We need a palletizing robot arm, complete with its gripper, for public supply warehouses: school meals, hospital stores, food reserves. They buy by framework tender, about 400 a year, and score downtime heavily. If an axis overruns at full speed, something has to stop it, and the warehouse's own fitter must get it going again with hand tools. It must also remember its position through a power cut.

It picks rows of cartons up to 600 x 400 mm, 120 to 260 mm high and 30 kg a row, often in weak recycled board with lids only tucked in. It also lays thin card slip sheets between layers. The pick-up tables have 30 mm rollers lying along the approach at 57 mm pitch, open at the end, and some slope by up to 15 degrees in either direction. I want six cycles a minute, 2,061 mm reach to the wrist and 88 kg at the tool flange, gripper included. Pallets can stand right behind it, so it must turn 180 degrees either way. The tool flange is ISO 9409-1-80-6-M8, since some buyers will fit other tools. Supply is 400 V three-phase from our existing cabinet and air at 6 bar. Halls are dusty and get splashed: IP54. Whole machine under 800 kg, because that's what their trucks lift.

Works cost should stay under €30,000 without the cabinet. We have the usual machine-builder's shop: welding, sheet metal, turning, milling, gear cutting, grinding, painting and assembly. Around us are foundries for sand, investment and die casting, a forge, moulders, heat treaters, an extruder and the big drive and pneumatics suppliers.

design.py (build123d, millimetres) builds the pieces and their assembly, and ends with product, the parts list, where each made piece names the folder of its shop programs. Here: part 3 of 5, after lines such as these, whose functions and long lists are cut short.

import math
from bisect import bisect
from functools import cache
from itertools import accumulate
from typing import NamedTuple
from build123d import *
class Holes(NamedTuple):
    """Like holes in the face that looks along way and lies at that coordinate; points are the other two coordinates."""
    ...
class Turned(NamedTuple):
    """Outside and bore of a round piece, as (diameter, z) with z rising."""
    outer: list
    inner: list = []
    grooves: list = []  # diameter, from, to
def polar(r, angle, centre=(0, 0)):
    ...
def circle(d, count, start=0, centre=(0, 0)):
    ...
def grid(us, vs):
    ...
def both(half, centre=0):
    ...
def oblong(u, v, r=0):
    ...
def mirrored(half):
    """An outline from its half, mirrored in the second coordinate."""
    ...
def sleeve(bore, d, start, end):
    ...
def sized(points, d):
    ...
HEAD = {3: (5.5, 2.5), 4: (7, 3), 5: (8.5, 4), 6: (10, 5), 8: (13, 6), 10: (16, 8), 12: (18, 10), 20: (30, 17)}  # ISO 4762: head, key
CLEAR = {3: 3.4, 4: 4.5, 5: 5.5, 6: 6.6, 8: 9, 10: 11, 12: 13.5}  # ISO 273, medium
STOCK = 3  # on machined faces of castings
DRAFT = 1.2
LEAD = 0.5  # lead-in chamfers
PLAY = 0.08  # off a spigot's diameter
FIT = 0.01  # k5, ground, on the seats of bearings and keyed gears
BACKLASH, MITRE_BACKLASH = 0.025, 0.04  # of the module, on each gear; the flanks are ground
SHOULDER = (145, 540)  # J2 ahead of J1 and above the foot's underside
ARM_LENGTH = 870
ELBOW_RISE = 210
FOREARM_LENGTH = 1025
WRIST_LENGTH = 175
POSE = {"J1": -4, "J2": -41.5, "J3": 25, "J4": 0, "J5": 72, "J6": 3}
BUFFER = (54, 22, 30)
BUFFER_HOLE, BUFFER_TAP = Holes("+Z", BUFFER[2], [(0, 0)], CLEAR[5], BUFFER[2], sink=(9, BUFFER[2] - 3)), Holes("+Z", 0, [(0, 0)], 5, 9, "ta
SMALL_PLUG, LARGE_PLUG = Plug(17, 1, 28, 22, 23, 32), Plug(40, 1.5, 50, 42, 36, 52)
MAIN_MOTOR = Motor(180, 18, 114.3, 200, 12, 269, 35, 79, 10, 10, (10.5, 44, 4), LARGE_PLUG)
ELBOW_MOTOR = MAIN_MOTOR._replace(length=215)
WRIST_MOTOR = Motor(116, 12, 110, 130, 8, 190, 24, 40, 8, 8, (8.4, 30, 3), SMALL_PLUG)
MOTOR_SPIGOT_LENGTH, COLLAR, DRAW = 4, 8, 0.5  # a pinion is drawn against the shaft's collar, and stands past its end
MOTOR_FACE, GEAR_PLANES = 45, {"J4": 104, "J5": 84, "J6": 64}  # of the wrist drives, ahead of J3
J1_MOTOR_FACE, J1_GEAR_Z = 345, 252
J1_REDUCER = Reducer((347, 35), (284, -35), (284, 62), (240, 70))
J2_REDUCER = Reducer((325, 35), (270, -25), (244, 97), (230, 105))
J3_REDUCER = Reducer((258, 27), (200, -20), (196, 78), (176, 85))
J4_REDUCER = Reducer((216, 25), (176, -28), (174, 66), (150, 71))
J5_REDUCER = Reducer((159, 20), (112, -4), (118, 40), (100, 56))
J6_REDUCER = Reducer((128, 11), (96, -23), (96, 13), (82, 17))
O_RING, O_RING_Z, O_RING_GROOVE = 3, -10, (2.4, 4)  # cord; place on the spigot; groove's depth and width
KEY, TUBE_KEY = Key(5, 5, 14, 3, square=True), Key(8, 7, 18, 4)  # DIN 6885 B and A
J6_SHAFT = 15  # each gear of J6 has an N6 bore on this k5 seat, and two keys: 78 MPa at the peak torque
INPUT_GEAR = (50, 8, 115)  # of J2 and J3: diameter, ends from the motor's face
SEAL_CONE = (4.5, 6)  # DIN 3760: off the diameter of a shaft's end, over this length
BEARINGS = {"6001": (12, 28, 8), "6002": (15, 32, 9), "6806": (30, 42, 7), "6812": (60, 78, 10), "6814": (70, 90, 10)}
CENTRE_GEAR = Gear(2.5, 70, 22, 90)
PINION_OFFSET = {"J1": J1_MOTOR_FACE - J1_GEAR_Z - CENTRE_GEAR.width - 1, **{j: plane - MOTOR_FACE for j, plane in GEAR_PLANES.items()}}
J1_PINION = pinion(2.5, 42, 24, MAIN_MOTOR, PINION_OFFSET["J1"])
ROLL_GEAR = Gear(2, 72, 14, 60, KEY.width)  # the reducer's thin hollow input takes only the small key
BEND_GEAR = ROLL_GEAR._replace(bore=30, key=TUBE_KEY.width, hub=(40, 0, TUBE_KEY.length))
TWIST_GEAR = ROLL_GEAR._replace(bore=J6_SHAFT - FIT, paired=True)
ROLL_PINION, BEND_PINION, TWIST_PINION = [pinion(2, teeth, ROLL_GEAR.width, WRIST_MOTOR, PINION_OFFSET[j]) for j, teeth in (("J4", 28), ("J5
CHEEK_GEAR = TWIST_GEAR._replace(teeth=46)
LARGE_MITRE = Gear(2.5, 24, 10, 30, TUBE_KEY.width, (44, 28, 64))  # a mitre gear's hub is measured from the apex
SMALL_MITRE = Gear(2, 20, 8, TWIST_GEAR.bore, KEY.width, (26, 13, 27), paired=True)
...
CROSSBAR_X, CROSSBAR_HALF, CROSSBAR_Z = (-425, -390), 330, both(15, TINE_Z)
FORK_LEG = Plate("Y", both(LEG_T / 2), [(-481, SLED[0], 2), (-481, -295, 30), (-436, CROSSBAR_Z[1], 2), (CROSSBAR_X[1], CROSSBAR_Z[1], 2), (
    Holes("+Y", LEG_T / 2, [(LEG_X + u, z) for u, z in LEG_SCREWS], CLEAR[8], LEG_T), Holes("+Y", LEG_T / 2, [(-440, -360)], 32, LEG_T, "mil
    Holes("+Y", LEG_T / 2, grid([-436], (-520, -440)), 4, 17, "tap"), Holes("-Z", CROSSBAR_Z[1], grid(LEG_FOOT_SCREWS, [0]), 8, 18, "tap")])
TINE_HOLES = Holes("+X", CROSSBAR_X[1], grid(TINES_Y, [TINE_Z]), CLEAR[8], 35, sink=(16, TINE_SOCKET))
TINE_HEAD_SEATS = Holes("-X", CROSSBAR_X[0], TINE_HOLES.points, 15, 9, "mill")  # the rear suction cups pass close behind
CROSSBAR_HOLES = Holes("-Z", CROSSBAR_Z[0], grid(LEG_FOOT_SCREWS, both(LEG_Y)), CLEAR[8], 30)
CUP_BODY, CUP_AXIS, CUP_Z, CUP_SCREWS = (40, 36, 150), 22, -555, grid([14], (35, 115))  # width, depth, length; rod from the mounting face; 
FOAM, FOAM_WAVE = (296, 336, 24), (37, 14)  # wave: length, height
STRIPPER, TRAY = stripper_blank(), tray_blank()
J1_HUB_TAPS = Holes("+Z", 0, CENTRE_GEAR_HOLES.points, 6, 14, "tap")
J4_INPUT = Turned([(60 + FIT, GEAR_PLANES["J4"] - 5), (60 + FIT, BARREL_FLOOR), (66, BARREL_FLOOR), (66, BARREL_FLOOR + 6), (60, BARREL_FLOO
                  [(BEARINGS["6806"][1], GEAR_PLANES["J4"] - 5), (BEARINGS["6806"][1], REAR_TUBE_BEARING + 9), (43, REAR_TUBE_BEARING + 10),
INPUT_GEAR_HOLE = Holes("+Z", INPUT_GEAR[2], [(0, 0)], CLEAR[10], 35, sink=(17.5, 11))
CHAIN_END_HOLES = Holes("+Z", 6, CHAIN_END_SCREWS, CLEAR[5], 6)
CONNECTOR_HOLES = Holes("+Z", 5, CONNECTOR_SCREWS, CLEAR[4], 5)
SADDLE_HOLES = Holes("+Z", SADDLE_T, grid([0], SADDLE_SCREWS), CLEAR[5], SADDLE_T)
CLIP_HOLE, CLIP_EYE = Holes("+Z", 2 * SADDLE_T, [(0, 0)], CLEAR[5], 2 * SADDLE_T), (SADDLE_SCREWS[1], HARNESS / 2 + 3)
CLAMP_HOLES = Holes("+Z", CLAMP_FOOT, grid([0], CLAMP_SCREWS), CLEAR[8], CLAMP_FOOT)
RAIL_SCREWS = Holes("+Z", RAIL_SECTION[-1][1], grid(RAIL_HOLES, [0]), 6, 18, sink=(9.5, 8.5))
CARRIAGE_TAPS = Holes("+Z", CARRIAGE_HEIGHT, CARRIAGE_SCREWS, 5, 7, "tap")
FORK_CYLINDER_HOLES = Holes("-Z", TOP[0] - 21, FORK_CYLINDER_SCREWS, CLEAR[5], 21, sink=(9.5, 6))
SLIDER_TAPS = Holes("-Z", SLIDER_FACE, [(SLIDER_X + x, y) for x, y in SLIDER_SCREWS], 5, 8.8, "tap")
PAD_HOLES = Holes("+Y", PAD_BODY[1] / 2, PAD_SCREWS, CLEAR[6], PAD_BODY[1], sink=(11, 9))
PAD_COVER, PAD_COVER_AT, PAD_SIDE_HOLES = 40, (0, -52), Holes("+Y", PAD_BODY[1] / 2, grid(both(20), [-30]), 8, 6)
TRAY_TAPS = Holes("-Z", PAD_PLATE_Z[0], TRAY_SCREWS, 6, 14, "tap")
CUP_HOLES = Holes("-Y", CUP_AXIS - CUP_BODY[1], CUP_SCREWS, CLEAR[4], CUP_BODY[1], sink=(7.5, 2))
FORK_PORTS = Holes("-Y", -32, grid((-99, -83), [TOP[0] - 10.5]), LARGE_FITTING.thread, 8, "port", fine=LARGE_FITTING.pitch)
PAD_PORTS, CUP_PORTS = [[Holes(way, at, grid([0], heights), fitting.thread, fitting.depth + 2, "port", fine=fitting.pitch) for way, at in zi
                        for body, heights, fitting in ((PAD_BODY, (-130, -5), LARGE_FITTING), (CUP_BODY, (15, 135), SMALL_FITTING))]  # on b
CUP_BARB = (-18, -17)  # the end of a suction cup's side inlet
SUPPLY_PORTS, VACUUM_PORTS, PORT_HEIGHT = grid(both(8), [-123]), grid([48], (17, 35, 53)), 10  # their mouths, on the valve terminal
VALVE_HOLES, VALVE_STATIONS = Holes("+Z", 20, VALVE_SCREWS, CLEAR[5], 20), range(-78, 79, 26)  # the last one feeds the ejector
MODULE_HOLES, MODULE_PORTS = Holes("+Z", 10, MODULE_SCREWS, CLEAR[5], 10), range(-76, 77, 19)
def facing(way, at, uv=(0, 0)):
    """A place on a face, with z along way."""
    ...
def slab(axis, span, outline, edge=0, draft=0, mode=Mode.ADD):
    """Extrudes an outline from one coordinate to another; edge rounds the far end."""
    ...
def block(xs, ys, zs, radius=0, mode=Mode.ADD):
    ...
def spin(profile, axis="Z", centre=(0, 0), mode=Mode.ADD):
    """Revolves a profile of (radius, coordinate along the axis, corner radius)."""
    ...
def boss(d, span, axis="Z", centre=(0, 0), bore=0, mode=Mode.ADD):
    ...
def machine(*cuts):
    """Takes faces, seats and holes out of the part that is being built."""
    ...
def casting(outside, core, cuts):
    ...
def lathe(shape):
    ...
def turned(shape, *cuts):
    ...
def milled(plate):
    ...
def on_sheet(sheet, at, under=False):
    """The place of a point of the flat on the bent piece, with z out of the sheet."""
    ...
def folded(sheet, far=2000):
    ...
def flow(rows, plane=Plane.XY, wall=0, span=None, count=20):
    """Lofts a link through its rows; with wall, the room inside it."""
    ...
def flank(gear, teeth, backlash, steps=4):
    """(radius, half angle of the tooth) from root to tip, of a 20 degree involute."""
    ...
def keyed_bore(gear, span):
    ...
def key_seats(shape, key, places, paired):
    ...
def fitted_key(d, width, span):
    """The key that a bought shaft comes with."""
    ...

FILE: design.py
@cache
def lower_arm_outside():
    with BuildPart() as part:
        flow(ARM_ROWS, Plane.ZX)
        spin(SHOULDER_HUB, "Y")
        spin(ELBOW_HUB, "Y", (0, ARM_LENGTH))
        for at in RIM_BOSSES:
            spin([(0, ARM_PARTING), (13, ARM_PARTING), (10, RIM_BOSS_TOP, 3), (0, RIM_BOSS_TOP)], "Y", at)
        for lug in STOP_LUGS:
            slab("Y", (ARM_PARTING, ARM_PARTING + 26), lug, 3, DRAFT)
        for heel in HEELS:
            slab("Y", both(BUFFER[1], HEEL_Y), heel, 3, DRAFT)
        slab("Y", POST_Y, [(aside, ARM_LENGTH - below, 3) for below, aside in mirrored(POST_SIDE)], draft=DRAFT)
        spin([(0, POST_Y[0]), (15, POST_Y[0]), (12, POST_Y[1], 3), (0, POST_Y[1])], "Y", J2_ZERO_AT)
        for at in SCALLOPS:
            spin([(0, SCALLOP_FLOOR), (15, SCALLOP_FLOOR, 3), (18, ELBOW_FLOOR - 5), (0, ELBOW_FLOOR - 5)], "Y", at, Mode.SUBTRACT)
        for z, y in ARM_PADS:
            slab("Y", (-234, y - STOCK), oblong(both(ARM_PAD[0] / 2), both(ARM_PAD[1] / 2, z), 10), draft=DRAFT)
        spin(SHOULDER_POCKET, "Y", mode=Mode.SUBTRACT)
        slab("Y", (ELBOW_FLOOR, -260), ELBOW_POCKET, draft=-8, mode=Mode.SUBTRACT)
        slab("Y", (ELBOW_FLOOR + 8, ELBOW_FLOOR), POCKET_RECESS, draft=-8, mode=Mode.SUBTRACT)
        for reducer, seat in zip((J2_REDUCER, J3_REDUCER), ARM_SEATS):  # skirts round the reducers
            r = reducer.nose[0] / 2 + 2.5
            spin([(0, seat.at), (r, seat.at, 3), (r + 1.5, -120), (0, -120)], "Y", seat.points[0], Mode.SUBTRACT)
    return part.part


@cache
def lower_arm_core():
    with BuildPart() as part:
        flow(ARM_ROWS, Plane.ZX, ARM_WALL, ARM_ROOM_SPAN)
        for z in CORE_HOLES:
            spin([(0, -160), (CORE_HOLE / 2 + 1, -160), (CORE_HOLE / 2 - 1, -90), (0, -90)], "Y", (0, z))
        for taps in ARM_PAD_TAPS:  # bosses behind the pads' threads
            for at in taps.points:
                spin([(0, taps.at), (14, taps.at), (10, taps.at + taps.depth + 9, 4), (0, taps.at + taps.depth + 9)], "Y", at, Mode.SUBTRACT)
    return part.part


def make_lower_arm():
    with BuildPart() as part:
        add(casting(lower_arm_outside(), lower_arm_core(), ARM_CUTS))
        with Locations(elbow_buffer(-1), elbow_buffer(1)):
            machine(*POST_CUTS)
    return part.part


@cache
def elbow_outside():
    with BuildPart() as barrel:
        spin([(0, GEAR_FACE + 5), (BARREL_RADIUS + 3, GEAR_FACE + 5), (BARREL_RADIUS, BARREL_FACE + STOCK), (0, BARREL_FACE + STOCK)], "X", ROLL_AXIS)
        boss(2 * ELBOW_CHEEK_RADIUS + 16, both(BARREL_RADIUS + 5), "Y", mode=Mode.SUBTRACT)
    with BuildPart() as part:
        spin([(0, ELBOW_CHEEK[0] - STOCK), (ELBOW_CHEEK_RADIUS, ELBOW_CHEEK[0] - STOCK), (ELBOW_CHEEK_RADIUS, ELBOW_CHEEK[1] + STOCK, 12), (0, ELBOW_CHEEK[1] + STOCK)], "Y")
        for y in (ELBOW_CHEEK[0] + 1, ELBOW_CHEEK[1] - 14):
            slab("Y", (-60, y), ELBOW_WEB, 5)
        for at, rib in zip(HORNS, HORN_RIBS):
            spin([(0, HORN_END), (HORN / 2, HORN_END, 3), (HORN / 2, ELBOW_CHEEK[0] - 2, 6), (HORN / 2 + 4, ELBOW_CHEEK[0] + 2), (0, ELBOW_CHEEK[0] + 2)], "Y", at)
            slab("Y", (ELBOW_CHEEK[0] + 6, HORN_RIB_END), rib)
        slab("Y", (-58, ELBOW_CHEEK[0] + 1), ELBOW_EAR, 3)
        slab("X", (GEAR_FACE - STOCK, GEAR_WALL_FRONT), GEAR_WALL, 5, DRAFT)
        slab("X", (GEAR_FACE, GEAR_CASE_FRONT), oblong(both(157), (143, 262), 30), 10, DRAFT)
        add(barrel.part)
        slab("Z", (SHELF[1] + STOCK, SHELF[0]), oblong((GEAR_FACE, SHELF_FRONT), both(SHELF_HALF), 8), 5)
        slab("Y", (-50, SIDE_PAD_FACE - STOCK), SIDE_PAD, 6)
        spin([(0, GEAR_FACE), (PINION_DOME[0] / 2 + 2, GEAR_FACE), (PINION_DOME[0] / 2, PINION_DOME[1], 8), (0, PINION_DOME[1])], "X", WRIST_MOTORS_AT["J6"])
    return part.part


@cache
def elbow_core():
    with BuildPart() as part:
        spin(BARREL_ROOM, "X", ROLL_AXIS)
        for axis, front in (("J4", GEAR_ROOM_FRONT), ("J6", GEAR_PLANES["J5"] - 3)):
            boss(PINION_WELL, (GEAR_FACE - STOCK, front), "X", WRIST_MOTORS_AT[axis])
        spin(BEND_WELL, "X", WRIST_MOTORS_AT["J5"])
        boss(PINION_DOME[0] - 12, (GEAR_FACE, PINION_DOME[1] - 6), "X", WRIST_MOTORS_AT["J6"])
        spin(ELBOW_ROOM, "Y")
    return part.part


def make_elbow_housing():
    return casting(elbow_outside(), elbow_core(), ELBOW_CUTS)


@cache
def forearm_outside():
    with BuildPart() as pad:
        slab("Z", (FOREARM_PAD[0][1], FOREARM_PAD_TOP + 2 * STOCK), FOREARM_PAD_PLAN, draft=5)
        slab("Y", both(50), FOREARM_PAD, mode=Mode.INTERSECT)
    with BuildPart() as part:
        flow(FOREARM_ROWS)
        spin(ROOT, "X")
        slab("Z", (72, 88), ROOT_PAD, 2, DRAFT)
        for z in both(ROOT_SIDE_PAD_HALF):
            slab("Z", (0, z), ROOT_SIDE_PADS, 2, DRAFT)
        for turn, ridge in ((0, RIDGE), (-90, SIDE_RIDGE), (90, SIDE_RIDGE)):
            loft([Rot(turn, 0, 0) * Face(Wire.make_circle(r, Plane(origin=(x, 0, z), z_dir=(1, 0, -0.1)))) for x, z, r in ridge])
        spin([(0, -30), (HEAD_BOSS / 2, -30), (HEAD_BOSS / 2, HEAD_FACES[0] + 1, 3), (0, HEAD_FACES[0] + 1)], "Y", HEAD_BOSS_AT)
        with Locations(*grid(FOREARM_PADS, [0])):
            add(pad.part)
        spin(HEAD_PROFILE, "Y", HEAD_CENTRE)
    return part.part


@cache
def forearm_core():
    with BuildPart() as part:
        spin(FOREARM_ROOM, "X")
        spin(HEAD_ROOM, "Y", HEAD_ROOM_AT)
        boss(TRUNNION_PILOT - 2 * STOCK, (0, HEAD_FACES[1] + STOCK), "Y", HEAD_CENTRE)
    return part.part


def make_forearm():
    return casting(forearm_outside(), forearm_core(), FOREARM_CUTS)


@cache
def wrist_outside():
    with BuildPart() as part:
        spin([(0, RING_FACES[0] - STOCK), (RING[1], RING_FACES[0] - STOCK), (RING[1] + 0.6, RING_FACES[1], 5), (0, RING_FACES[1])], "Y")
        slab("Y", (RING_FACES[1] - 1, RING_FACES[0] + 1), WRIST_BRIDGE, 6, DRAFT)
        spin(WRIST_NOSE, "X")
        spin([(0, -29), (31, -29, 6), (31, WRIST_CHEEK_FACES[0] + 5), (0, WRIST_CHEEK_FACES[0] + 5)], "Y", (CROSS_SHAFT_X, 0))
        slab("Y", (-20, RING_FACES[1] - 5), oblong((RING[0] + 3, 130), both(27), 8))
        slab("Y", (WRIST_CHEEK_FACES[1] + STOCK, WRIST_CHEEK_FACES[0]), WRIST_CHEEK, 6, -DRAFT)
        slab("Y", CHEEK_PAD_Y, CHEEK_PAD, draft=DRAFT)
    return part.part


@cache
def wrist_core():
    with BuildPart() as part:
        boss(2 * (RING[0] - STOCK), (RING_FACES[0] - STOCK, RING_FACES[1]), "Y")
        for x in (0, CROSS_SHAFT_X):
            boss(CHEEK_GEAR.module * (CHEEK_GEAR.teeth + 5), (CHEEK_FLOOR, WRIST_CHEEK_FACES[1] + STOCK), "Y", (x, 0))
        boss(BEARINGS["6814"][1] - 2 * STOCK, (WRIST_CHEEK_FACES[0], CHEEK_FLOOR), "Y")
        boss(48, (-23, 25), "Y", (CROSS_SHAFT_X, 0))
        boss(CROSS_SEAT - 3 - 2 * STOCK, (0, CHEEK_FLOOR), "Y", (CROSS_SHAFT_X, 0))
        spin([(0, CROSS_SHAFT_X), (23.5, CROSS_SHAFT_X), (26, NOSE_FACE - 36), (42, NOSE_FACE - 24), (45, NOSE_FACE - 24), (45, NOSE_FACE + STOCK), (0, NOSE_FACE + STOCK)], "X")
    return part.part


def adapter_outside():
    with BuildPart() as part:
        spin(ADAPTER_CASTING)
    return part.part


def adapter_core():
    with BuildPart() as part:
        spin(ADAPTER_ROOM)
    return part.part


def make_wrist_body():
    return casting(wrist_outside(), wrist_core(), WRIST_CUTS)


# ---------------------------------------------------------------- gears and shafts
def spur_gear(gear, *cuts):
    side = flank(gear, gear.teeth, BACKLASH)
    with BuildPart() as part:
        with BuildSketch():
            with BuildLine():
                for k in range(gear.teeth):
                    at = 360 * k / gear.teeth
                    up, down = [polar(r, at - a) for r, a in side], [polar(r, at + a) for r, a in side[::-1]]
                    ThreePointArc(*up[:3])
                    ThreePointArc(*up[2:])
                    Line(up[-1], down[0])
                    ThreePointArc(*down[:3])
                    ThreePointArc(*down[2:])
                    Line(down[-1], polar(side[0][0], at + 360 / gear.teeth - side[0][1]))
            make_face()
        extrude(amount=gear.width)
        start, end = gear.hub[1:] or (0, gear.width)
        if gear.hub:
            boss(gear.hub[0], (start, end))
        if gear.recess:
            boss(gear.recess[0], (gear.recess[1], end), mode=Mode.SUBTRACT)
        keyed_bore(gear, (start, gear.recess[1] if gear.recess else end))
        machine(*cuts)
    return part.part


def keyed_shaft(shape, key, places, *cuts, paired=False):
    with BuildPart() as part:
        lathe(shape)
        key_seats(shape, key, places, paired)
        machine(*cuts)
    return part.part


def make_centre_gear():
    return spur_gear(CENTRE_GEAR, CENTRE_GEAR_HOLES)


def make_j1_pinion():
    return spur_gear(J1_PINION)


def make_roll_gear():
    return spur_gear(ROLL_GEAR)


def make_bend_gear():
    return spur_gear(BEND_GEAR)


def make_twist_gear():
    return spur_gear(TWIST_GEAR)


def make_roll_pinion():
    return spur_gear(ROLL_PINION)


def make_bend_pinion():
    return spur_gear(BEND_PINION)


def make_twist_pinion():
    return spur_gear(TWIST_PINION)


def make_cheek_gear():
    return spur_gear(CHEEK_GEAR)


def make_bend_tube():
    return keyed_shaft(BEND_TUBE, TUBE_KEY, BEND_TUBE_KEYS)


def make_twist_shaft():
    return keyed_shaft(TWIST_SHAFT, KEY, TWIST_SHAFT_KEYS, TWIST_SHAFT_TAP, paired=True)


def make_cross_shaft():
    return keyed_shaft(CROSS_SHAFT, KEY, CROSS_SHAFT_KEYS, PULLER_TAP, paired=True)


# ---------------------------------------------------------------- turned pieces
def make_cable_tube():
    return turned(CABLE_TUBE)


def make_trunnion():
    return turned(TRUNNION, TRUNNION_HOLES)


def make_nose_housing():
    return turned(NOSE_HOUSING, NOSE_GROOVE)


def make_bearing_spacer():
    return turned(BEARING_SPACER)


def make_gear_spacer():
    return turned(GEAR_SPACER)


def make_bend_spacer():
    return turned(BEND_SPACER)


def make_roll_spacer():
    return turned(ROLL_SPACER)


def make_wrist_cover():
    return turned(WRIST_COVER, COVER_RIM_HOLES, COVER_DOWELS, COVER_HUB_HOLES, COVER_GREASE)


def make_tool_flange():
    return turned(TOOL_FLANGE, FLANGE_HOLES, FLANGE_TAPS, FLANGE_PIN, FLANGE_ZERO_SEAT)


def make_adapter():
    return casting(turned(ADAPTER), adapter_core(), [*ADAPTER_CUTS, ADAPTER_SPOTS])


def make_tine():
    return turned(TINE, TINE_TAP)


# ---------------------------------------------------------------- sheet pieces
def make_bed_plate():
    return folded(BED_PLATE)


def make_connector_plate():
    return folded(PANEL)


def make_plate_gasket():
    return folded(GASKET)


def make_battery_hatch():
    return folded(HATCH)


def make_hatch_gasket():
    return folded(HATCH_GASKET)


def make_stop_bar():
    with BuildPart() as part:
        add(folded(STOP_BAR))
        machine(STOP_BAR_RELIEF)
    return part.part


def make_fork_driver():
    return folded(DRIVER)


def make_relief_bracket():
    return folded(RELIEF_BRACKET)


def make_chain_bracket():
    return folded(CHAIN_BRACKET)


def make_loop_plate():
    return folded(LOOP_PLATE)


def make_loop_bracket():
    return folded(LOOP_BRACKET)


def make_lower_harness_plate():
    return folded(LOWER_ARM_PLATE)


def make_upper_harness_plate():
    return folded(UPPER_ARM_PLATE)


def make_swing_bracket():
    return folded(SWING_BRACKET)


def make_harness_guard():
    return folded(GUARD)


def make_dress_plate():
    return folded(DRESS_PLATE)

def make_long_hose_guide():
    return folded(LONG_GUIDE)


def make_short_hose_guide():
    return folded(SHORT_GUIDE)


def make_conduit_stand():
    return folded(CONDUIT_STAND)


def make_conduit_bracket():
    return folded(TOOL_BRACKET)


def make_valve_plate():
    return folded(VALVE_PLATE)


def make_stripper_plate():
    return folded(STRIPPER)


def make_pad_tray():
    return folded(TRAY)


# ---------------------------------------------------------------- milled pieces and the board
def make_motor_plate():
    return milled(MOTOR_PLATE)


def make_stop_dog():
    with BuildPart() as part:
        slab("Z", (DECK[0], DOG_Z[1]), DOG_PLATE)
        slab("Z", (DECK[0], DOG_Z[0]), DOG_WEDGE)
        machine(DOG_HOLES)
        with Locations(dog_buffer(-1), dog_buffer(1)):
            machine(BUFFER_TAP)
    return part.part


def make_stop_block():
    with BuildPart() as part:
        add(milled(STOP_BLOCK))
        with Locations(*shoulder_buffers(-1), *shoulder_buffers(1)):
            machine(BUFFER_TAP)
    return part.part


def make_stop_buffer():
    with BuildPart() as part:
        block(both(BUFFER[0] / 2), both(BUFFER[1] / 2), (0, BUFFER[2]))
        machine(BUFFER_HOLE)
    return part.part


def make_cheek_cover():
    return milled(CHEEK_COVER)


def make_top_plate():
    return milled(TOP_PLATE)


def make_cylinder_mount():
    return milled(CYLINDER_MOUNT)


def make_carriage_plate():
    return milled(CARRIAGE_PLATE)


def make_fork_leg():
    return milled(FORK_LEG)


def make_corner_block():
    with BuildPart() as part:
        block(both(BLOCK_SIZE[0] / 2), (BLOCK_TAPS.at - BLOCK_SIZE[1], BLOCK_TAPS.at), (BLOCK_HOLES.at, SLED[0]))
        machine(BLOCK_HOLES, BLOCK_TAPS)
    return part.part


def make_crossbar():
    with BuildPart() as part:
        block(CROSSBAR_X, both(CROSSBAR_HALF), CROSSBAR_Z)
        machine(TINE_HOLES, TINE_HEAD_SEATS, CROSSBAR_HOLES)
    return part.part


def make_battery_board():
    with BuildPart() as part:
        block(both(BOARD[0] / 2), both(BOARD[1] / 2), (0, BOARD[2]))
        machine(Holes("+Z", BOARD[2], BOARD_SCREWS, BOARD_HOLE, BOARD[2]), HOLDER_HOLES)
    return part.part


# ---------------------------------------------------------------- bought: motors and reducers
ENCODER, SOCKET = 44, 8  # lengths of a motor's encoder cap and of its sockets' threads


def motor_sockets(motor):
    """Shoulders of the power and the encoder socket."""
    return [facing("+X", motor.flange / 2 + 10, (0, ENCODER + 32 - motor.length)), facing("+X", 44, (0, ENCODER / 2 - 4 - motor.length))]


def rotor_span(motor):
    return ENCODER + 50 - motor.length, -motor.plate - 12


def make_motor_case(motor):
    half, back = motor.flange / 2, ENCODER - motor.length
    octagon = lambda flats, r: sized(circle(flats / math.cos(math.pi / 8), 8, 22.5), r)
    with BuildPart() as part:
        block(both(half), both(half), (-motor.plate, 0), half / 6)
        lathe(Turned([(motor.spigot - PLAY, -1), (motor.spigot - PLAY, MOTOR_SPIGOT_LENGTH)]))
        slab("Z", (-motor.plate, back), octagon(motor.flange - 12, 6), 3)  # end shield and brake housing
        slab("Z", (-motor.plate - 22, back + 40), octagon(motor.flange - 4, 5))  # stator
        for z in range(8, 36, 8):  # fins
            slab("Z", (back + z, back + z + 4), octagon(motor.flange - 4, 5))
        spin([(0, back), (42, back), (40, -motor.length, 8), (0, -motor.length)])  # encoder
        for at in circle(motor.flange - 21, 4, 45):  # heads of the tie rods
            boss(7, (back - 3, back + 3), "Z", at, 3)
        lid = both(motor.flange / 6), (back + 42 + motor.plug.nut / 2, -motor.plate - 24)  # over the winding's terminals
        slab("X", (half - 8, half + 2), oblong(*lid, 4), 1)
        for at in grid(*[(low + 5, high - 5) for low, high in lid]):
            boss(5.5, (half, half + 4), "X", at, 2.5)
        for socket, plug in zip(motor_sockets(motor), (motor.plug, SMALL_PLUG)):
            x, z, foot = socket.position.X, socket.position.Z, plug.nut / 2 + 2
            slab("X", (20, x), oblong(both(foot), both(foot, z), 4))
            boss(plug.thread, (x, x + SOCKET), "X", (0, z))
        boss(half + 1, both((rotor_span(motor)[1] - rotor_span(motor)[0]) / 2 + 0.1, sum(rotor_span(motor)) / 2), mode=Mode.SUBTRACT)
        boss(motor.shaft + 0.05, (back, MOTOR_SPIGOT_LENGTH), mode=Mode.SUBTRACT)
        machine(motor_holes(motor))
    return part.part


def motor_holes(motor):
    return Holes("-Z", -motor.plate, circle(motor.circle, 4, 45), CLEAR[motor.screw], motor.plate)


def shaft_tap(motor):
    return Holes("+Z", motor.shaft_length, [(0, 0)], motor.end_screw, 2.5 * motor.end_screw, "tap")


def make_motor_rotor(motor):
    with BuildPart() as part:
        lathe(Turned([(motor.shaft - 3 * FIT, ENCODER + 2 - motor.length), (motor.shaft - 3 * FIT, motor.shaft_length)]))
        boss(motor.flange / 2, rotor_span(motor))
        boss(motor.shaft + 8, (MOTOR_SPIGOT_LENGTH + 0.5, COLLAR))
        fitted_key(motor.shaft, motor.key, (COLLAR + 3, motor.shaft_length - 2))
        machine(shaft_tap(motor))
    return part.part


def make_motor_plug(plug):
    r, nut, body = plug.thread / 2, plug.nut / 2, plug.body / 2
    top, gland = plug.rise + body, plug.reach - 12
    with BuildPart() as part:
        spin([(r, 0), (nut, 0), (nut, 12, 2), (body, 12), (body, top, 6), (0, top), (0, SOCKET), (r, SOCKET)])
        spin([(0, 0), (body - 1, 0), (body - 1, gland), (body + 1, gland), (body + 1, plug.reach, 2), (0, plug.reach)], "X", (0, plug.rise))
    return part.part


def o_ring_seat(reducer):
    """Radius and height of the cord: round the spigot or, where that is short, in the mounting face."""
    (d, back), sunk = reducer.spigot, O_RING_GROOVE[0] - O_RING / 2
    return (d / 2 - sunk, O_RING_Z) if back < O_RING_Z else (d / 2 + 5.5, sunk)


def carrier_profile(reducer, gap=0):
    """The carrier's outside, with the ridge on which its main bearings run."""
    r, ridge = reducer.carrier[0] / 2 + gap, (3 - gap, reducer.flange[1] - 3 + gap)
    return [(r, ridge[0]), (r + 4, ridge[0]), (r + 4, ridge[1]), (r, ridge[1])]


def seen_from(place, frame, holes):
    """A link's holes in the coordinates of the unit that is screwed to it."""
    spots = [(place.inverse() * frame * facing(holes.way, holes.at, p)).position for p in holes.points]
    return [(p.X, p.Y) for p in spots]


def make_reducer_case(reducer, holes):
    (flange, thick), (spigot, back), (nose, front) = reducer[:3]
    with BuildPart() as part:
        lathe(Turned([(spigot - PLAY, back), (spigot - PLAY, 0), (flange, 0), (flange, thick), (nose, thick), (nose, front)]))
        bore = carrier_profile(reducer, 0.08)
        spin([(0, back), (bore[0][0], back), *bore, (bore[0][0], front), (0, front)], mode=Mode.SUBTRACT)
        if back < O_RING_Z:
            boss(flange, both(O_RING_GROOVE[1] / 2, O_RING_Z), bore=spigot - 2 * O_RING_GROOVE[0], mode=Mode.SUBTRACT)
        else:
            spin(oblong(both(O_RING_GROOVE[1] / 2, o_ring_seat(reducer)[0]), (0, O_RING_GROOVE[0])), mode=Mode.SUBTRACT)
        machine(holes)
    return part.part


def make_reducer_carrier(reducer, bores, *holes):
    (d, front), back = reducer.carrier, reducer.spigot[1] + 3
    r = (d - PLAY) / 2
    with BuildPart() as part:
        spin([(0, back), (r, back), *carrier_profile(reducer, -PLAY / 2), (r, front - LEAD), (r - LEAD, front), (0, front)])
        for bore, span in bores:
            boss(bore, span, mode=Mode.SUBTRACT)
        machine(*holes)
    return part.part


def make_j1_input():
    return turned(J1_HUB, J1_HUB_TAPS)


def make_input_gear():
    d, start, end = INPUT_GEAR
    with BuildPart() as part:
        lathe(Turned([(d, start), (d, end - SEAL_CONE[1]), (d - SEAL_CONE[0], end)]))
        keyed_bore(J1_PINION, (start, MAIN_MOTOR.shaft_length + 2))
        machine(INPUT_GEAR_HOLE)
    return part.part


def make_j4_input():
    return keyed_shaft(J4_INPUT, KEY, [GEAR_PLANES["J4"] + 7])


def make_mitre_input(gear, key, key_at, d, span, grooves=()):
    """The input shaft of a wrist reducer, from the apex of its mitre gear."""
    (toe, end), back = span, gear.hub[2]
    collar = back + SHIM[2], back + SHIM[2] + 3
    shape = Turned([(gear.bore + 2 * FIT, toe), (gear.bore + 2 * FIT, collar[0]), *[(gear.bore + 6, z) for z in collar], (d, collar[1]), (d, end)], [], list(grooves))
    return keyed_shaft(shape, key, [key_at], paired=gear.paired)


def make_mitre_gear(gear):
    """Straight mitre gear with its apex on the origin and its hub toward +z."""
    r, slant = gear.module * gear.teeth / 2, math.sqrt(0.5)
    cone = r / slant
    small = 1 - gear.width / cone
    heel = [(radius * slant, a / slant, 2 * r - radius * slant) for radius, a in flank(gear, gear.teeth / slant, MITRE_BACKLASH)]
    root, back = heel[0][0], heel[0][2]
    heel.insert(0, (root - 0.5, heel[0][1], back + 0.5))
    rim = [Vector(*polar(radius, -a), z) for radius, a, z in heel] + [Vector(*polar(radius, a), z) for radius, a, z in heel[::-1]]
    rim = [p * (2 * r / (p.X + p.Z)) for p in rim]
    hub, front, end = gear.hub
    with BuildPart() as part:
        spin([(0, front), (root * small - 2, front), (root * small, back * small), (root, back), (hub / 2, back + 2), (hub / 2, end), (0, end)])
        keyed_bore(gear, (front, end))
        tooth = Solid.make_loft([Wire.make_polygon([p * f for p in rim]) for f in (small, 1)], ruled=True)
        with PolarLocations(0, gear.teeth):
            add(tooth)
    return part.part


# ---------------------------------------------------------------- bought: standard parts
def hexagon(flats):
    return circle(flats / math.cos(math.pi / 6), 6)


@cache
def make_screw(d, length):
    head, key = HEAD[d]
    with BuildPart() as part:
        spin([(0, -length), (d / 2 - 0.6, -length), (d / 2, 0.6 - length), (d / 2, 0), (head / 2, 0), (head / 2, 0.9 * d), (head / 2 - 0.09 * d, d), (0, d)])
        slab("Z", (0.45 * d, d), hexagon(key), mode=Mode.SUBTRACT)
    return part.part


def make_ring(bore, d, width):
    with BuildPart() as part:
        boss(d, (0, width), bore=bore)
    return part.part


def make_bearing_ring(name, inner):
    bore, d, width = BEARINGS[name]
    race = bore + 0.45 * (d - bore)
    return turned(sleeve(bore, race, 0, width) if inner else sleeve(race + 0.1, d, 0, width))


def make_lip_seal(shaft, d, width):
    r, rim = shaft / 2, d / 2
    with BuildPart() as part:
        spin([(r + 1, 0), (rim - LEAD, 0), (rim, LEAD), (rim, width), (rim - 2, width), (rim - 2, 2), (r + 3, 2), (r + 2.5, width - 1), (r + 0.5, width - 1), (r, width - 2), (r, width - 3)])
    return part.part


def make_o_ring(reducer):
    with BuildPart() as part:
        Torus(o_ring_seat(reducer)[0], O_RING / 2)
    return part.part


def make_key(key):
    with BuildPart() as part:
        with BuildSketch():
            (Rectangle if key.square else SlotOverall)(key.length, key.width)
        extrude(amount=key.height)
        chamfer(part.faces().sort_by(Axis.Z)[0].edges() + part.faces().sort_by(Axis.Z)[-1].edges(), 0.3)
    return part.part


def make_circlip(clip):
    inner, (lug, wide, hole) = clip.groove / 2, clip.lug
    eyes = both((clip.gap + wide) / 2)
    with BuildPart() as part:
        with BuildSketch() as flat:
            with Locations((0, 0.2 * clip.back)):
                Circle(inner + 0.8 * clip.back)
            with Locations(*grid(eyes, [-0.6 * inner])):
                Rectangle(wide, inner + lug, align=(Align.CENTER, Align.MAX))
            Circle(inner + lug, mode=Mode.INTERSECT)
            Circle(inner, mode=Mode.SUBTRACT)
            Rectangle(clip.gap, inner + 2 * lug, align=(Align.CENTER, Align.MAX), mode=Mode.SUBTRACT)
            fillet(flat.vertices(), 0.15 * clip.back)
            with Locations(*grid(eyes, [-math.sqrt((inner + lug - hole) ** 2 - eyes[1] ** 2)])):
                Circle(hole / 2, mode=Mode.SUBTRACT)
        extrude(amount=clip.t)
    return part.part


def make_bore_circlip(clip):
    outer, (lug, wide, hole) = clip.groove / 2, clip.lug
    eyes = both((clip.gap + wide) / 2)
    with BuildSketch() as lugs:
        Circle(outer)
        Circle(outer - lug, mode=Mode.SUBTRACT)
        Rectangle(clip.gap + 2 * wide, outer, align=(Align.CENTER, Align.MAX), mode=Mode.INTERSECT)
    with BuildPart() as part:
        with BuildSketch() as flat:
            Circle(outer)
            with Locations((0, -0.2 * clip.back)):
                Circle(outer - 0.8 * clip.back, mode=Mode.SUBTRACT)
            add(lugs.sketch)
            Rectangle(clip.gap, 2 * outer, align=(Align.CENTER, Align.MAX), mode=Mode.SUBTRACT)
            fillet([v for v in flat.vertices() if v.Y < -outer / 2], 0.15 * clip.back)
            with Locations(*grid(eyes, [-math.sqrt((outer - lug + hole) ** 2 - eyes[1] ** 2)])):
                Circle(hole / 2, mode=Mode.SUBTRACT)
        extrude(amount=clip.t)
    return part.part


def make_snap_ring(ring, gap=5):
    bore, d = sorted((ring.groove, ring.edge))
    with BuildPart() as part:
        boss(d, (0, ring.t), bore=bore)
        block(both(gap / 2), (-d, 0), (0, ring.t), mode=Mode.SUBTRACT)
    return part.part


def make_pivot_screw():
    (d, shoulder), (screw, length), (head, height) = PIVOT, PIVOT_THREAD, PIVOT_HEAD
    with BuildPart() as part:
        lathe(Turned([(screw, -length), (screw, 0), (d - 5 * FIT, 0), (d - 5 * FIT, shoulder), (head, shoulder), (head, shoulder + height)]))
        slab("Z", (shoulder + height / 2, shoulder + height), hexagon(d / 2), mode=Mode.SUBTRACT)
    return part.part


def make_diamond_pin():
    with BuildPart() as part:
        lathe(DIAMOND_PIN)
        for side in (-1, 1):
            slab("Z", (0, DIAMOND_PIN.outer[-1][1]), [(side * x, side * y) for x, y in DIAMOND_RELIEF], mode=Mode.SUBTRACT)
    return part.part


def make_lock_nut(d=8, flats=13, height=6.8, top=9.2):
    with BuildPart() as part:
        slab("Z", (0, height), hexagon(flats))
        spin([(d / 2, 0), (flats / 2 - 0.05, 0), (flats, height / 2), (flats / 2 - 0.05, height), (d / 2, height)], mode=Mode.INTERSECT)
        spin([(d / 2, height), (6.1, height), (5.2, top), (d / 2, top)])
    return part.part


def make_clinch_nut():
    with BuildPart() as part:
        spin([(2.5, -0.9), (CLINCH_HOLE / 2, -0.9), (CLINCH_HOLE / 2, 0), (4.35, 0), (4.35, 2), (2.5, 2)])
    return part.part


def make_grommet():
    r, depth = HOSE_HOLES.d / 2 + 0.2, HOSE_HOLES.depth
    with BuildPart() as part:
        spin([(r - 2.5, -depth - 1, 1.5), (r, -depth - 1), (r, 0), (r + 4, 0), (r + 4, 2, 1), (r - 2.5, 2, 3)])
    return part.part


def make_grease_plug():
    with BuildPart() as part:
        lathe(Turned([(10, -8), (10, 0), (14, 0), (14, 3)]))
        slab("Z", (-2, 3), hexagon(5), mode=Mode.SUBTRACT)
    return part.part


def make_end_cap():
    return turned(Turned([(CAP[0] + 0.3, 0), (CAP[0] + 0.3, CAP[1])], [(CAP[0] - 5, 0), (CAP[0] - 5, CAP[1] - 2), (0, CAP[1] - 2)]))


def make_standoff():
    with BuildPart() as part:
        slab("Z", (0, STANDOFF), hexagon(5.5))
        boss(3, (-4, 0))
        boss(3, (STANDOFF - 7, STANDOFF), mode=Mode.SUBTRACT)
    return part.part


def make_base_connector():
    with BuildPart() as part:
        block(both(22), both(70), (0, 5), 4)
        block(both(20), both(58), (5, 29), 6)
        slab("Z", (29, 100), oblong(both(22), both(60), 12), 9)  # hood
        slab("Z", (100, 112), hexagon(40))  # gland
        spin([(0, 112), (19, 112), (19, 130, 6), (0, 130)])
        for y in both(34):  # locking levers
            slab("X", both(26), oblong(both(7, y), (14, 44), 5))
        block(both(17), both(54), (-12, 0), 3)  # contact insert
        machine(CONNECTOR_HOLES)
    return part.part


def make_fitting(fitting):
    with BuildPart() as part:
        boss(fitting.thread, (-fitting.depth, 0))
        slab("Z", (0, 6), hexagon(fitting.flats))
        lathe(Turned([(fitting.d, 5), (fitting.d, fitting.length)]))
        if fitting.bore:
            boss(fitting.bore, (-fitting.depth, fitting.length), mode=Mode.SUBTRACT)
    return part.part


def make_gaiter():
    with BuildPart() as part:
        for cloth, mode in ((1.5, Mode.ADD), (0, Mode.SUBTRACT)):
            loft([Face(Wire.make_ellipse(a + cloth, b + cloth, Plane(origin=(-lean, -aside, z + cloth * (z > 390))))) for z, lean, aside, a, b in GAITER], ruled=True, mode=mode)
        boss(HARNESS + 10, (-150, -60), "X", GAITER_MOUTH, mode=Mode.SUBTRACT)
    return part.part


def make_saddle():
    r = HARNESS / 2 + 1
    with BuildPart() as part:
        block(both(SADDLE_WIDTH / 2), both(SADDLE_SCREWS[1] + 8), (0, SADDLE_T), 3)
        for grow, mode in ((SADDLE_T, Mode.ADD), (0, Mode.SUBTRACT)):
            slab("X", both(SADDLE_WIDTH / 2), [(-r - grow, 0), (r + grow, 0), (r + grow, 2 * r + grow, r + grow - 0.1), (-r - grow, 2 * r + grow, r + grow - 0.1)], mode=mode)
        machine(SADDLE_HOLES)
    return part.part


def make_p_clip():
    r = HARNESS / 2 + 1
    with BuildPart() as part:
        block((-8, SADDLE_SCREWS[1]), both(SADDLE_WIDTH / 2), (0, 2 * SADDLE_T))
        boss(2 * r + 2 * SADDLE_T, both(SADDLE_WIDTH / 2), "Y", CLIP_EYE)
        boss(2 * r, both(SADDLE_WIDTH / 2), "Y", CLIP_EYE, mode=Mode.SUBTRACT)
        machine(CLIP_HOLE)
    return part.part


def make_chain_end():
    length, width = CHAIN_END
    with BuildPart() as part:
        block(both(length / 2), both(CHAIN_END_SCREWS[1][1] + 6), (0, CHAIN_END_HOLES.at), 3)
        slab("X", both(length / 2), [(-width / 2, 0), (width / 2, 0), (width / 2, width, 18), (-width / 2, width, 18)])
        boss(CHAIN + 2, both(length), "X", (0, width / 2), mode=Mode.SUBTRACT)
        machine(CHAIN_END_HOLES)
    return part.part


def make_conduit_clamp(flare=0):
    """With flare, the bore is a trumpet at both ends, and the conduit slides through it."""
    r, half = CONDUIT / 2 + 1, CLAMP_WIDTH / 2
    with BuildPart() as part:
        block(both(half), both(CLAMP_SCREWS[1] + 9), (0, CLAMP_FOOT), 5)
        boss(CONDUIT + 16, both(half - 1), "X", (0, CLAMP_HEIGHT))
        for x in (-18, -6, 6, 18):  # ribs
            boss(CONDUIT + 26, both(3, x), "X", (0, CLAMP_HEIGHT))
        block(both(half), both(22), (CLAMP_HEIGHT + 25, CLAMP_HEIGHT + 44), 4)  # latch
        spin([(0, -half), (r + flare, -half), (r + flare / 5, 0, 15 * flare), (r + flare, half), (0, half)], "X", (0, CLAMP_HEIGHT), Mode.SUBTRACT)
        machine(CLAMP_HOLES)
    return part.part


# ---------------------------------------------------------------- bought: guides and pneumatics
def rail_outline(play=0):
    half = [(y + play, z + play * (z == RAIL_SECTION[-1][1])) for y, z in RAIL_SECTION]
    return half + [(-y, z) for y, z in half[::-1]]


def make_rail():
    with BuildPart() as part:
        slab("X", both(RAIL_LENGTH / 2), rail_outline())
        machine(RAIL_SCREWS)
    return part.part


def make_rail_carriage():
    with BuildPart() as part:
        block(both(25.25), both(CARRIAGE_WIDTH / 2), (4.6, CARRIAGE_HEIGHT))
        block(both(38.75), both(21.3), (4.6, CARRIAGE_HEIGHT - 1.3), 2)  # end caps
        slab("X", both(40), rail_outline(0.1), mode=Mode.SUBTRACT)
        machine(CARRIAGE_TAPS)
    return part.part


def make_fork_cylinder():
    start, end = FORK_CYLINDER
    with BuildPart() as part:
        slab("X", FORK_CYLINDER, oblong(both(32), (TOP[0] - 21, TOP[0]), 3))
        travel = SLIDER_X - 50, SLIDER_X + 50 + FORK_STROKE
        slab("X", travel, oblong(both(26), (TOP[0] - 18.5, TOP[0] - 2), 8), mode=Mode.SUBTRACT)
        block(travel, both(4), (TOP[0] - 21, TOP[0] - 10), mode=Mode.SUBTRACT)
        machine(FORK_CYLINDER_HOLES, FORK_PORTS)
    return part.part


def make_fork_slider():
    with BuildPart() as part:
        slab("X", both(50, SLIDER_X), oblong(both(25.9), (TOP[0] - 18.4, TOP[0] - 2.1), 7.9))  # oval piston
        block(both(40, SLIDER_X), both(3.9), (SLIDER_FACE + 1, TOP[0] - 10))
        block(both(50, SLIDER_X), both(25), (SLIDER_FACE, TOP[0] - 21.2), 3)
        for at in SLIDER_TAPS.points:
            boss(SLIDER_TAPS.d, (SLIDER_FACE, SLIDER_FACE + 9), "Z", at, mode=Mode.SUBTRACT)
    return part.part


def make_pad_cylinder():
    (width, thick), (low, high) = PAD_BODY, PAD_BODY_Z
    with BuildPart() as part:
        block(both(width / 2), both(thick / 2), PAD_BODY_Z, 4)
        for x, y in grid((-45, -12, 12, 45), both(thick / 2)):  # switch grooves
            block(both(2.5, x), both(4, y), PAD_BODY_Z, mode=Mode.SUBTRACT)
        for x in PAD_RODS:
            boss(16.1, PAD_BODY_Z, "Z", (x, 0), mode=Mode.SUBTRACT)
        boss(16.1, (low, high - 20), mode=Mode.SUBTRACT)
        boss(40, (high - 40 - PAD_STROKE, high - 20), mode=Mode.SUBTRACT)
        boss(42, (high - 3, high), mode=Mode.SUBTRACT)
        boss(PAD_COVER, both(1.5, thick / 2), "Y", PAD_COVER_AT, PAD_COVER - 4, Mode.SUBTRACT)  # seam of the side cover
        machine(PAD_HOLES, PAD_SIDE_HOLES, *PAD_PORTS)
    return part.part


def make_pad_rods():
    high = PAD_BODY_Z[1]
    with BuildPart() as part:
        block(both(PAD_BODY[0] / 2 - 1), both(PAD_BODY[1] / 2 - 3), PAD_PLATE_Z, 3)
        for x in PAD_RODS:
            boss(16, (PAD_PLATE_Z[1], high + 92), "Z", (x, 0))
        boss(16, (PAD_PLATE_Z[1], high - 30))
        boss(39.9, (high - 40, high - 20))
        machine(TRAY_TAPS)
    return part.part


def make_cup_cylinder():
    width, depth, length = CUP_BODY
    with BuildPart() as part:
        block(both(width / 2), (CUP_AXIS - depth, CUP_AXIS), (0, length), 4)
        boss(8.1, (0, length - 15), mode=Mode.SUBTRACT)
        boss(20, (length - 27 - CUP_STROKE, length - 15), mode=Mode.SUBTRACT)
        machine(CUP_HOLES._replace(points=CUP_SCREWS + [(-u, z) for u, z in CUP_SCREWS]), *CUP_PORTS)
    return part.part


def make_cup_rod():
    with BuildPart() as part:
        boss(19.9, (CUP_BODY[2] - 27, CUP_BODY[2] - 15))
        boss(8, (-4, CUP_BODY[2] - 20))
        boss(6, (-12, -4))
    return part.part


def make_suction_cup():
    with BuildPart() as part:
        spin([(3, -4), (8, -4), (8, -23), (18, -28, 1.5), (11, -33, 1), (19, -40), (19, -42), (17, -42), (8, -33), (13, -28), (3, -25)])
        boss(6, (CUP_BARB[0], -5), "Y", (0, CUP_BARB[1]))
        boss(3, (CUP_BARB[0], 0), "Y", (0, CUP_BARB[1]), mode=Mode.SUBTRACT)
    return part.part


def make_foam_pad():
    (length, width, thick), (wave, height) = FOAM, FOAM_WAVE
    count = round(length / wave)
    peaks = [(length / 2 - wave * k / 2, -thick - height * (k % 2), 9 * (0 < k < 2 * count)) for k in range(2 * count + 1)]
    with BuildPart() as part:
        slab("Y", both(width / 2), [(-length / 2, 0), (length / 2, 0), *peaks])
        machine(Holes("+Z", 0, TRAY_SCREWS, 14, thick + height))
    return part.part

def make_valve_terminal():
    with BuildPart() as part:
        block(both(38), both(113), (0, VALVE_HOLES.at), 3)
        for y in VALVE_STATIONS:
            slab("Z", (VALVE_HOLES.at, 58), oblong(both(36), both(12, y), 3), 2)
        for at in grid(both(16), VALVE_STATIONS[:-1]):  # push-in ports
            boss(14, (58, 72), "Z", at, 6)
        slab("Z", (58, 70), oblong(both(28), both(9, VALVE_STATIONS[-1]), 3), 2)  # ejector with its vacuum switch
        for x, y in SUPPLY_PORTS:
            boss(14, (y, y + 10), "Y", (x, PORT_HEIGHT), 8)
        for x, y in VACUUM_PORTS:
            boss(12, (x - 10, x), "X", (y, PORT_HEIGHT), 6)
        machine(VALVE_HOLES)
    return part.part


def make_input_module():
    with BuildPart() as part:
        block(both(16), both(106), (0, MODULE_HOLES.at), 8)
        slab("Z", (MODULE_HOLES.at, 30), oblong(both(16), both(90), 5), 3)
        for y in MODULE_PORTS:
            boss(14, (30, 44), "Z", (0, y), 6)
        machine(MODULE_HOLES)
    return part.part


# ---------------------------------------------------------------- where everything sits
def meshed(driver, driver_gear, follower, gear):
    """Turns follower until a gap of it takes a tooth of driver. Gives that place, and its turns for one of driver."""
    contact = ((driver * Pos(0, 0, 20)).position + (follower * Pos(0, 0, 20)).position) / 2
    local = [(place.inverse() * Pos(contact)).position for place in (driver, follower)]
    angles = [math.degrees(math.atan2(p.Y, p.X)) for p in local]
    ways = [Plane(place * Rot(0, 0, angle)).y_dir for place, angle in zip((driver, follower), angles)]
    ratio = math.copysign(driver_gear.teeth / gear.teeth, ways[0].dot(ways[1]))
    return follower * Rot(0, 0, angles[1] - 180 / gear.teeth - ratio * angles[0]), ratio


def seats(frame, holes):
    return [frame * facing(holes.way, holes.at, p) * Pos(0, 0, -holes.sink[1]) for p in holes.points]


def pin_holes(place, frame, holes, at, d, depth):
    """Holes of a bought unit that lie under those of a link."""
    return Holes("+Z", at, seen_from(place, frame, holes), d, depth)


def sheet_seats(frame, sheet, points, under=False):
    return [frame * on_sheet(sheet, p, under) for p in points]


FLIP = Rot(180, 0, 0)
ORIGIN = Location()
BASE = Pos(0, 0, BED_PLATE.t)
TURRET = BASE * Rot(0, 0, POSE["J1"])
ARM = TURRET * Pos(SHOULDER[0], 0, SHOULDER[1]) * Rot(0, POSE["J2"], 0)
ELBOW = ARM * Pos(0, 0, ARM_LENGTH) * Rot(0, POSE["J3"], 0)
FOREARM = ELBOW * Pos(0, 0, ELBOW_RISE) * Rot(POSE["J4"], 0, 0)
APEX = FOREARM * Pos(FOREARM_LENGTH, 0, 0)
WRIST = APEX * Rot(0, POSE["J5"], 0)
TOOL = WRIST * Pos(WRIST_LENGTH, 0, 0) * Rot(POSE["J6"], 0, 0) * Rot(0, -90, 0)
FLANGE, COVER, TRUNNION_PLACE = TOOL * FLIP, WRIST * facing("-Y", 0), APEX * facing("+Y", 0)

REDUCERS = {"J1": J1_REDUCER, "J2": J2_REDUCER, "J3": J3_REDUCER, "J4": J4_REDUCER, "J5": J5_REDUCER, "J6": J6_REDUCER}
REDUCER_AT = {"J1": BASE * Pos(0, 0, BASE_TOP), "J2": TURRET * facing("-Y", CHEEK[0], SHOULDER), "J3": ELBOW * facing("-Y", ELBOW_CHEEK[0]),
              "J4": ELBOW * facing("+X", BARREL_FACE, ROLL_AXIS), "J5": APEX * facing("-Y", HEAD_FACES[0]), "J6": WRIST * facing("+X", NOSE_FACE)}
CASE_HOLES = {j: Holes("+Z", REDUCERS[j].flange[1], seen_from(REDUCER_AT[j], frame, taps), CLEAR[taps.d], REDUCERS[j].flange[1]) for j, frame, taps in (
    ("J1", BASE, J1_CASE_TAPS), ("J2", TURRET, J2_CASE_TAPS), ("J3", ELBOW, J3_CASE_TAPS), ("J4", ELBOW, J4_CASE_TAPS), ("J5", FOREARM, J5_CASE_TAPS), ("J6", WRIST, J6_CASE_TAPS))}
CARRIER_HOLES = {j: Holes("+Z", REDUCERS[j].carrier[1], seen_from(REDUCER_AT[j], frame, holes), d, depth, "tap") for j, frame, holes, d, depth in (
    ("J1", TURRET, TURRET_HOLES, 12, 22), ("J2", ARM, SHOULDER_HOLES, 12, 22), ("J3", ARM, ELBOW_HOLES, 10, 20), ("J5", COVER, COVER_HUB_HOLES, 6, 14), ("J6", FLANGE, FLANGE_HOLES, 6, 14))}
CARRIER_HOLES["J4"] = Holes("-Z", J4_REDUCER.spigot[1] + 3, seen_from(REDUCER_AT["J4"], FOREARM, ROOT_TAPS), CLEAR[10], 96, sink=(17.5, 16))
O_RINGS = {j: REDUCER_AT[j] * Pos(0, 0, o_ring_seat(REDUCERS[j])[1]) for j in REDUCERS}
CARRIER_BORES = {"J1": [(124.1, (1.9, 70)), (84, (-35, 70))], "J2": [(50.1, (-25, 20.1))], "J3": [(50.1, (-20, 55.1))],
                 "J4": [(60.1, (-28, 55.1)), (44, (-28, 71))], "J5": [(50, (-4, 24)), (24.1, (-4, 43.1))], "J6": [(18.1, (-23, 4.1))]}
CARRIER_WAYS = {j: [pin_holes(REDUCER_AT[j], frame, holes, REDUCERS[j].carrier[1], d, depth)] for j, frame, holes, d, depth in (
    ("J1", TURRET, J1_OUTLET, 8, 105), ("J2", ARM, J2_INLET, 8, 130), ("J3", ARM, ARM_GREASE, 8, 105), ("J5", COVER, COVER_GREASE, 8, 35))}
CARRIER_WAYS["J1"] += [pin_holes(REDUCER_AT["J1"], TURRET, TURRET_DOWEL, J1_REDUCER.carrier[1], TURRET_DOWEL.d, 20)]

MOTORS = {"J1": MAIN_MOTOR, "J2": MAIN_MOTOR, "J3": ELBOW_MOTOR, "J4": WRIST_MOTOR, "J5": WRIST_MOTOR, "J6": WRIST_MOTOR}
MOTOR_AT = {"J1": TURRET * facing("-Z", J1_MOTOR_FACE, J1_MOTOR_AT) * Rot(0, 0, -J1_MOTOR_ANGLE - 90), "J2": TURRET * facing("-Y", CHEEK[1], SHOULDER) * Rot(0, 0, -90),
            "J3": ELBOW * facing("-Y", ELBOW_CHEEK[1]) * Rot(0, 0, 180),
            **{j: ELBOW * facing("+X", MOTOR_FACE, WRIST_MOTORS_AT[j]) * Rot(0, 0, turn) for j, turn in (("J4", -90), ("J5", 0), ("J6", -90))}}
PLUGS = {j: [MOTOR_AT[j] * socket * Rot(0, 0, 180) for socket in motor_sockets(MOTORS[j])] for j in MOTORS}
LARGE_PLUGS, SMALL_PLUGS = [[at for j in MOTORS for at, plug in zip(PLUGS[j], (MOTORS[j].plug, SMALL_PLUG)) if plug == size] for size in (LARGE_PLUG, SMALL_PLUG)]

CENTRE_GEAR_PLACE = TURRET * Pos(0, 0, J1_GEAR_Z)
J1_ROTOR, J1_STAGE = meshed(CENTRE_GEAR_PLACE, CENTRE_GEAR, MOTOR_AT["J1"], J1_PINION)
SHAFTS = FOREARM * facing("+X", 0)
SHAFT_MITRES = SHAFTS * Pos(0, 0, FOREARM_LENGTH) * FLIP
J4_ROTOR, J4_STAGE = meshed(SHAFTS, ROLL_GEAR, MOTOR_AT["J4"], ROLL_PINION)
J5_ROTOR, J5_STAGE = meshed(SHAFTS, BEND_GEAR, MOTOR_AT["J5"], BEND_PINION)
J6_ROTOR, J6_STAGE = meshed(SHAFTS, TWIST_GEAR, MOTOR_AT["J6"], TWIST_PINION)
J5_INPUT, _ = meshed(SHAFT_MITRES, LARGE_MITRE, APEX * facing("-Y", 0), LARGE_MITRE)
FIRST_CROSS, _ = meshed(SHAFT_MITRES, SMALL_MITRE, TRUNNION_PLACE, SMALL_MITRE)
SECOND_CROSS, _ = meshed(FIRST_CROSS, CHEEK_GEAR, WRIST * facing("+Y", 0, (CROSS_SHAFT_X, 0)), CHEEK_GEAR)
J6_INPUT, _ = meshed(SECOND_CROSS, SMALL_MITRE, WRIST * facing("+X", CROSS_SHAFT_X), SMALL_MITRE)
CROSSES = (FIRST_CROSS, SECOND_CROSS)
PINIONS = {j: rotor * Pos(0, 0, PINION_OFFSET[j]) for j, rotor in (("J1", J1_ROTOR), ("J4", J4_ROTOR), ("J5", J5_ROTOR), ("J6", J6_ROTOR))}
END_WASHERS = {j: PINIONS[j] * Pos(0, 0, MOTORS[j].shaft_length + DRAW - PINION_OFFSET[j]) for j in PINIONS}
J6_HUBS = [place * Pos(0, 0, z) for place, places in ((SHAFTS, TWIST_SHAFT_KEYS), *[(cross, CROSS_SHAFT_KEYS) for cross in CROSSES], (J6_INPUT, CROSS_SHAFT_KEYS[:1])) for z in places]
KEYS = [SHAFTS * facing("+X", ROLL_GEAR.bore / 2 - KEY.seat, (0, GEAR_PLANES["J4"] + 7)), *[hub * Rot(0, 0, turn) * facing("+X", J6_SHAFT / 2 - KEY.seat) for turn in (0, 180) for hub in J6_HUBS]]
TUBE_KEYS = [place * facing("+X", BEND_GEAR.bore / 2 - TUBE_KEY.seat, (0, z)) for place, z in zip((SHAFTS, SHAFTS, J5_INPUT), (*BEND_TUBE_KEYS, J5_INPUT_KEY))]
SMALL_CIRCLIPS = [place * Pos(0, 0, z + 0.05) for place, shaft in ((SHAFTS, TWIST_SHAFT), *[(cross, CROSS_SHAFT) for cross in CROSSES]) for _, z, _ in shaft.grooves]
SMALL_CIRCLIPS += [J6_INPUT * Pos(0, 0, CROSS_SHAFT.grooves[0][1] + 0.05)]
SMALL_BEARINGS = [SHAFTS * Pos(0, 0, GEAR_FACE - BEARINGS["6002"][2]), *[cross * Pos(0, 0, z) for cross, pair in zip(CROSSES, (TRUNNION_BEARINGS, CROSS_BEARINGS)) for z in pair]]
TUBE_BEARINGS = [SHAFTS * Pos(0, 0, z) for z in (REAR_TUBE_BEARING, TUBE_BEARING)]
NOSE_PLACE = SHAFTS * Pos(0, 0, NOSE_AT)
ROLL_BEARING, CHEEK_BEARING = SHAFTS * Pos(0, 0, BARREL_FLOOR - BEARINGS["6812"][2]), TRUNNION_PLACE * Pos(0, 0, CHEEK_BEARING_AT)
SHIMS = [SHAFTS * Pos(0, 0, GEAR_FACE), *[cross * Pos(0, 0, z) for cross in CROSSES for z in (MITRE_BACK, CHEEK_FLOOR)], J6_INPUT * Pos(0, 0, MITRE_BACK)]
GREASE_PLUGS = [*seats(TURRET, J1_OUTLET), *seats(BASE, J1_INLET), *seats(TURRET, J2_GREASE), *seats(ARM, ARM_GREASE), *seats(ELBOW, J3_GREASE), *seats(ELBOW, GEAR_GREASE), *seats(COVER, COVER_GREASE),
                *seats(WRIST, CHEEK_GREASE), *seats(WRIST, J6_GREASE), *seats(ELBOW, J4_INLET), *seats(ELBOW, J4_OUTLET), *seats(FOREARM, J5_OUTLET), *seats(WRIST, J6_OUTLET), *seats(ARM, J2_INLET)]

GASKET_PLACE = BASE * Plane(origin=(BOX_REAR, 0, 0), x_dir=(0, -1, 0), z_dir=(-1, 0, 0)).location
PANEL_PLACE = GASKET_PLACE * Pos(0, 0, GASKET.t - GASKET_SQUEEZE)
USER_SOCKET_PLACE, *INLETS = sheet_seats(PANEL_PLACE, PANEL, [USER_SOCKET_AT, *AIR_INLETS])
EARTH_PLACE = BASE * Pos(*EARTH_TAP.points[0], EARTH_FACE.at - EARTH_FACE.depth)
CONNECTOR_PLACE = PANEL_PLACE * on_sheet(PANEL, CONNECTOR_AT)
HATCH_GASKET_PLACE = PANEL_PLACE * on_sheet(PANEL, BOARD_AT)
HATCH_PLACE = HATCH_GASKET_PLACE * Pos(0, 0, GASKET.t - GASKET_SQUEEZE)
BOARD_FOOT = HATCH_PLACE * FLIP
RELIEF_PLACE = PANEL_PLACE * on_sheet(PANEL, RELIEF_SCREWS_AT, True) * Rot(0, 0, 90)
STOP_BAR_PLACE = BASE * Pos(*STOP_BAR_AT, PIVOT_FACE)
PIVOT_PLACE = STOP_BAR_PLACE * Pos(0, 0, -PIVOT_SEAT.depth)
DOG_BUFFERS, ELBOW_BUFFERS = [[frame * place(side) for side in (-1, 1)] for frame, place in ((TURRET, dog_buffer), (ARM, elbow_buffer))]
SHOULDER_BUFFERS = [TURRET * place for side in (-1, 1) for place in shoulder_buffers(side)]
LOOP_PLATE_PLACE, LOOP_BRACKET_PLACE = [TURRET * Pos(0, 0, DECK[1]) * Rot(0, 0, angle) for angle in (LOOP_PLATE_ANGLE, LOOP_BRACKET_ANGLE)]
LOWER_PLATE_PLACE, UPPER_PLATE_PLACE = [ARM * facing("-Y", y, (0, z)) * Rot(0, 0, -90) for z, y in ARM_PADS]
SWING_PLACE = ELBOW * facing("-Y", SIDE_PAD_FACE, SWING_AT) * Rot(0, 0, SWING_ANGLE)
GUARD_PLACE = ELBOW * facing("-Y", SIDE_PAD_FACE, GUARD_TAPS.points[0])
DRESS_PLACE = ELBOW * Pos(0, 0, SHELF[1])
GUIDES = [DRESS_PLACE * Pos(*at, DRESS_PLATE.t) * Rot(0, 0, -90) for at in GUIDES_AT]
STAND_FEET = [DRESS_PLACE * Pos(*REAR_STAND_AT, DRESS_PLATE.t), FOREARM * Pos(FOREARM_PADS[1], 0, FOREARM_PAD_TOP)]
STANDS = [foot * Rot(0, 0, turn) * Pos(STAND_GAP, 0, 0) for foot in STAND_FEET for turn in (90, -90)]
TOOL_BRACKET_PLACE = TOOL * facing("-Y", ADAPTER_FLAT.at)
CLAMPS = [*[foot * Pos(0, 0, on_sheet(CONDUIT_STAND, (STAND_TOP, 0)).position.Z) for foot in STAND_FEET], TOOL_BRACKET_PLACE * on_sheet(TOOL_BRACKET, TOOL_CLAMP_AT) * Rot(0, 0, -90)]
SADDLES = [LOWER_PLATE_PLACE * on_sheet(LOWER_ARM_PLATE, LOWER_SADDLE), UPPER_PLATE_PLACE * on_sheet(UPPER_ARM_PLATE, UPPER_SADDLE)]
CLINCH_NUTS = [saddle * Pos(0, y, -LOWER_ARM_PLATE.t) * FLIP for saddle in SADDLES for y in SADDLE_SCREWS]
GAITER_PLACE, BASE_SADDLE = TURRET * Rot(0, 0, GAITER_TURN), RELIEF_PLACE * on_sheet(RELIEF_BRACKET, RELIEF_SADDLE)
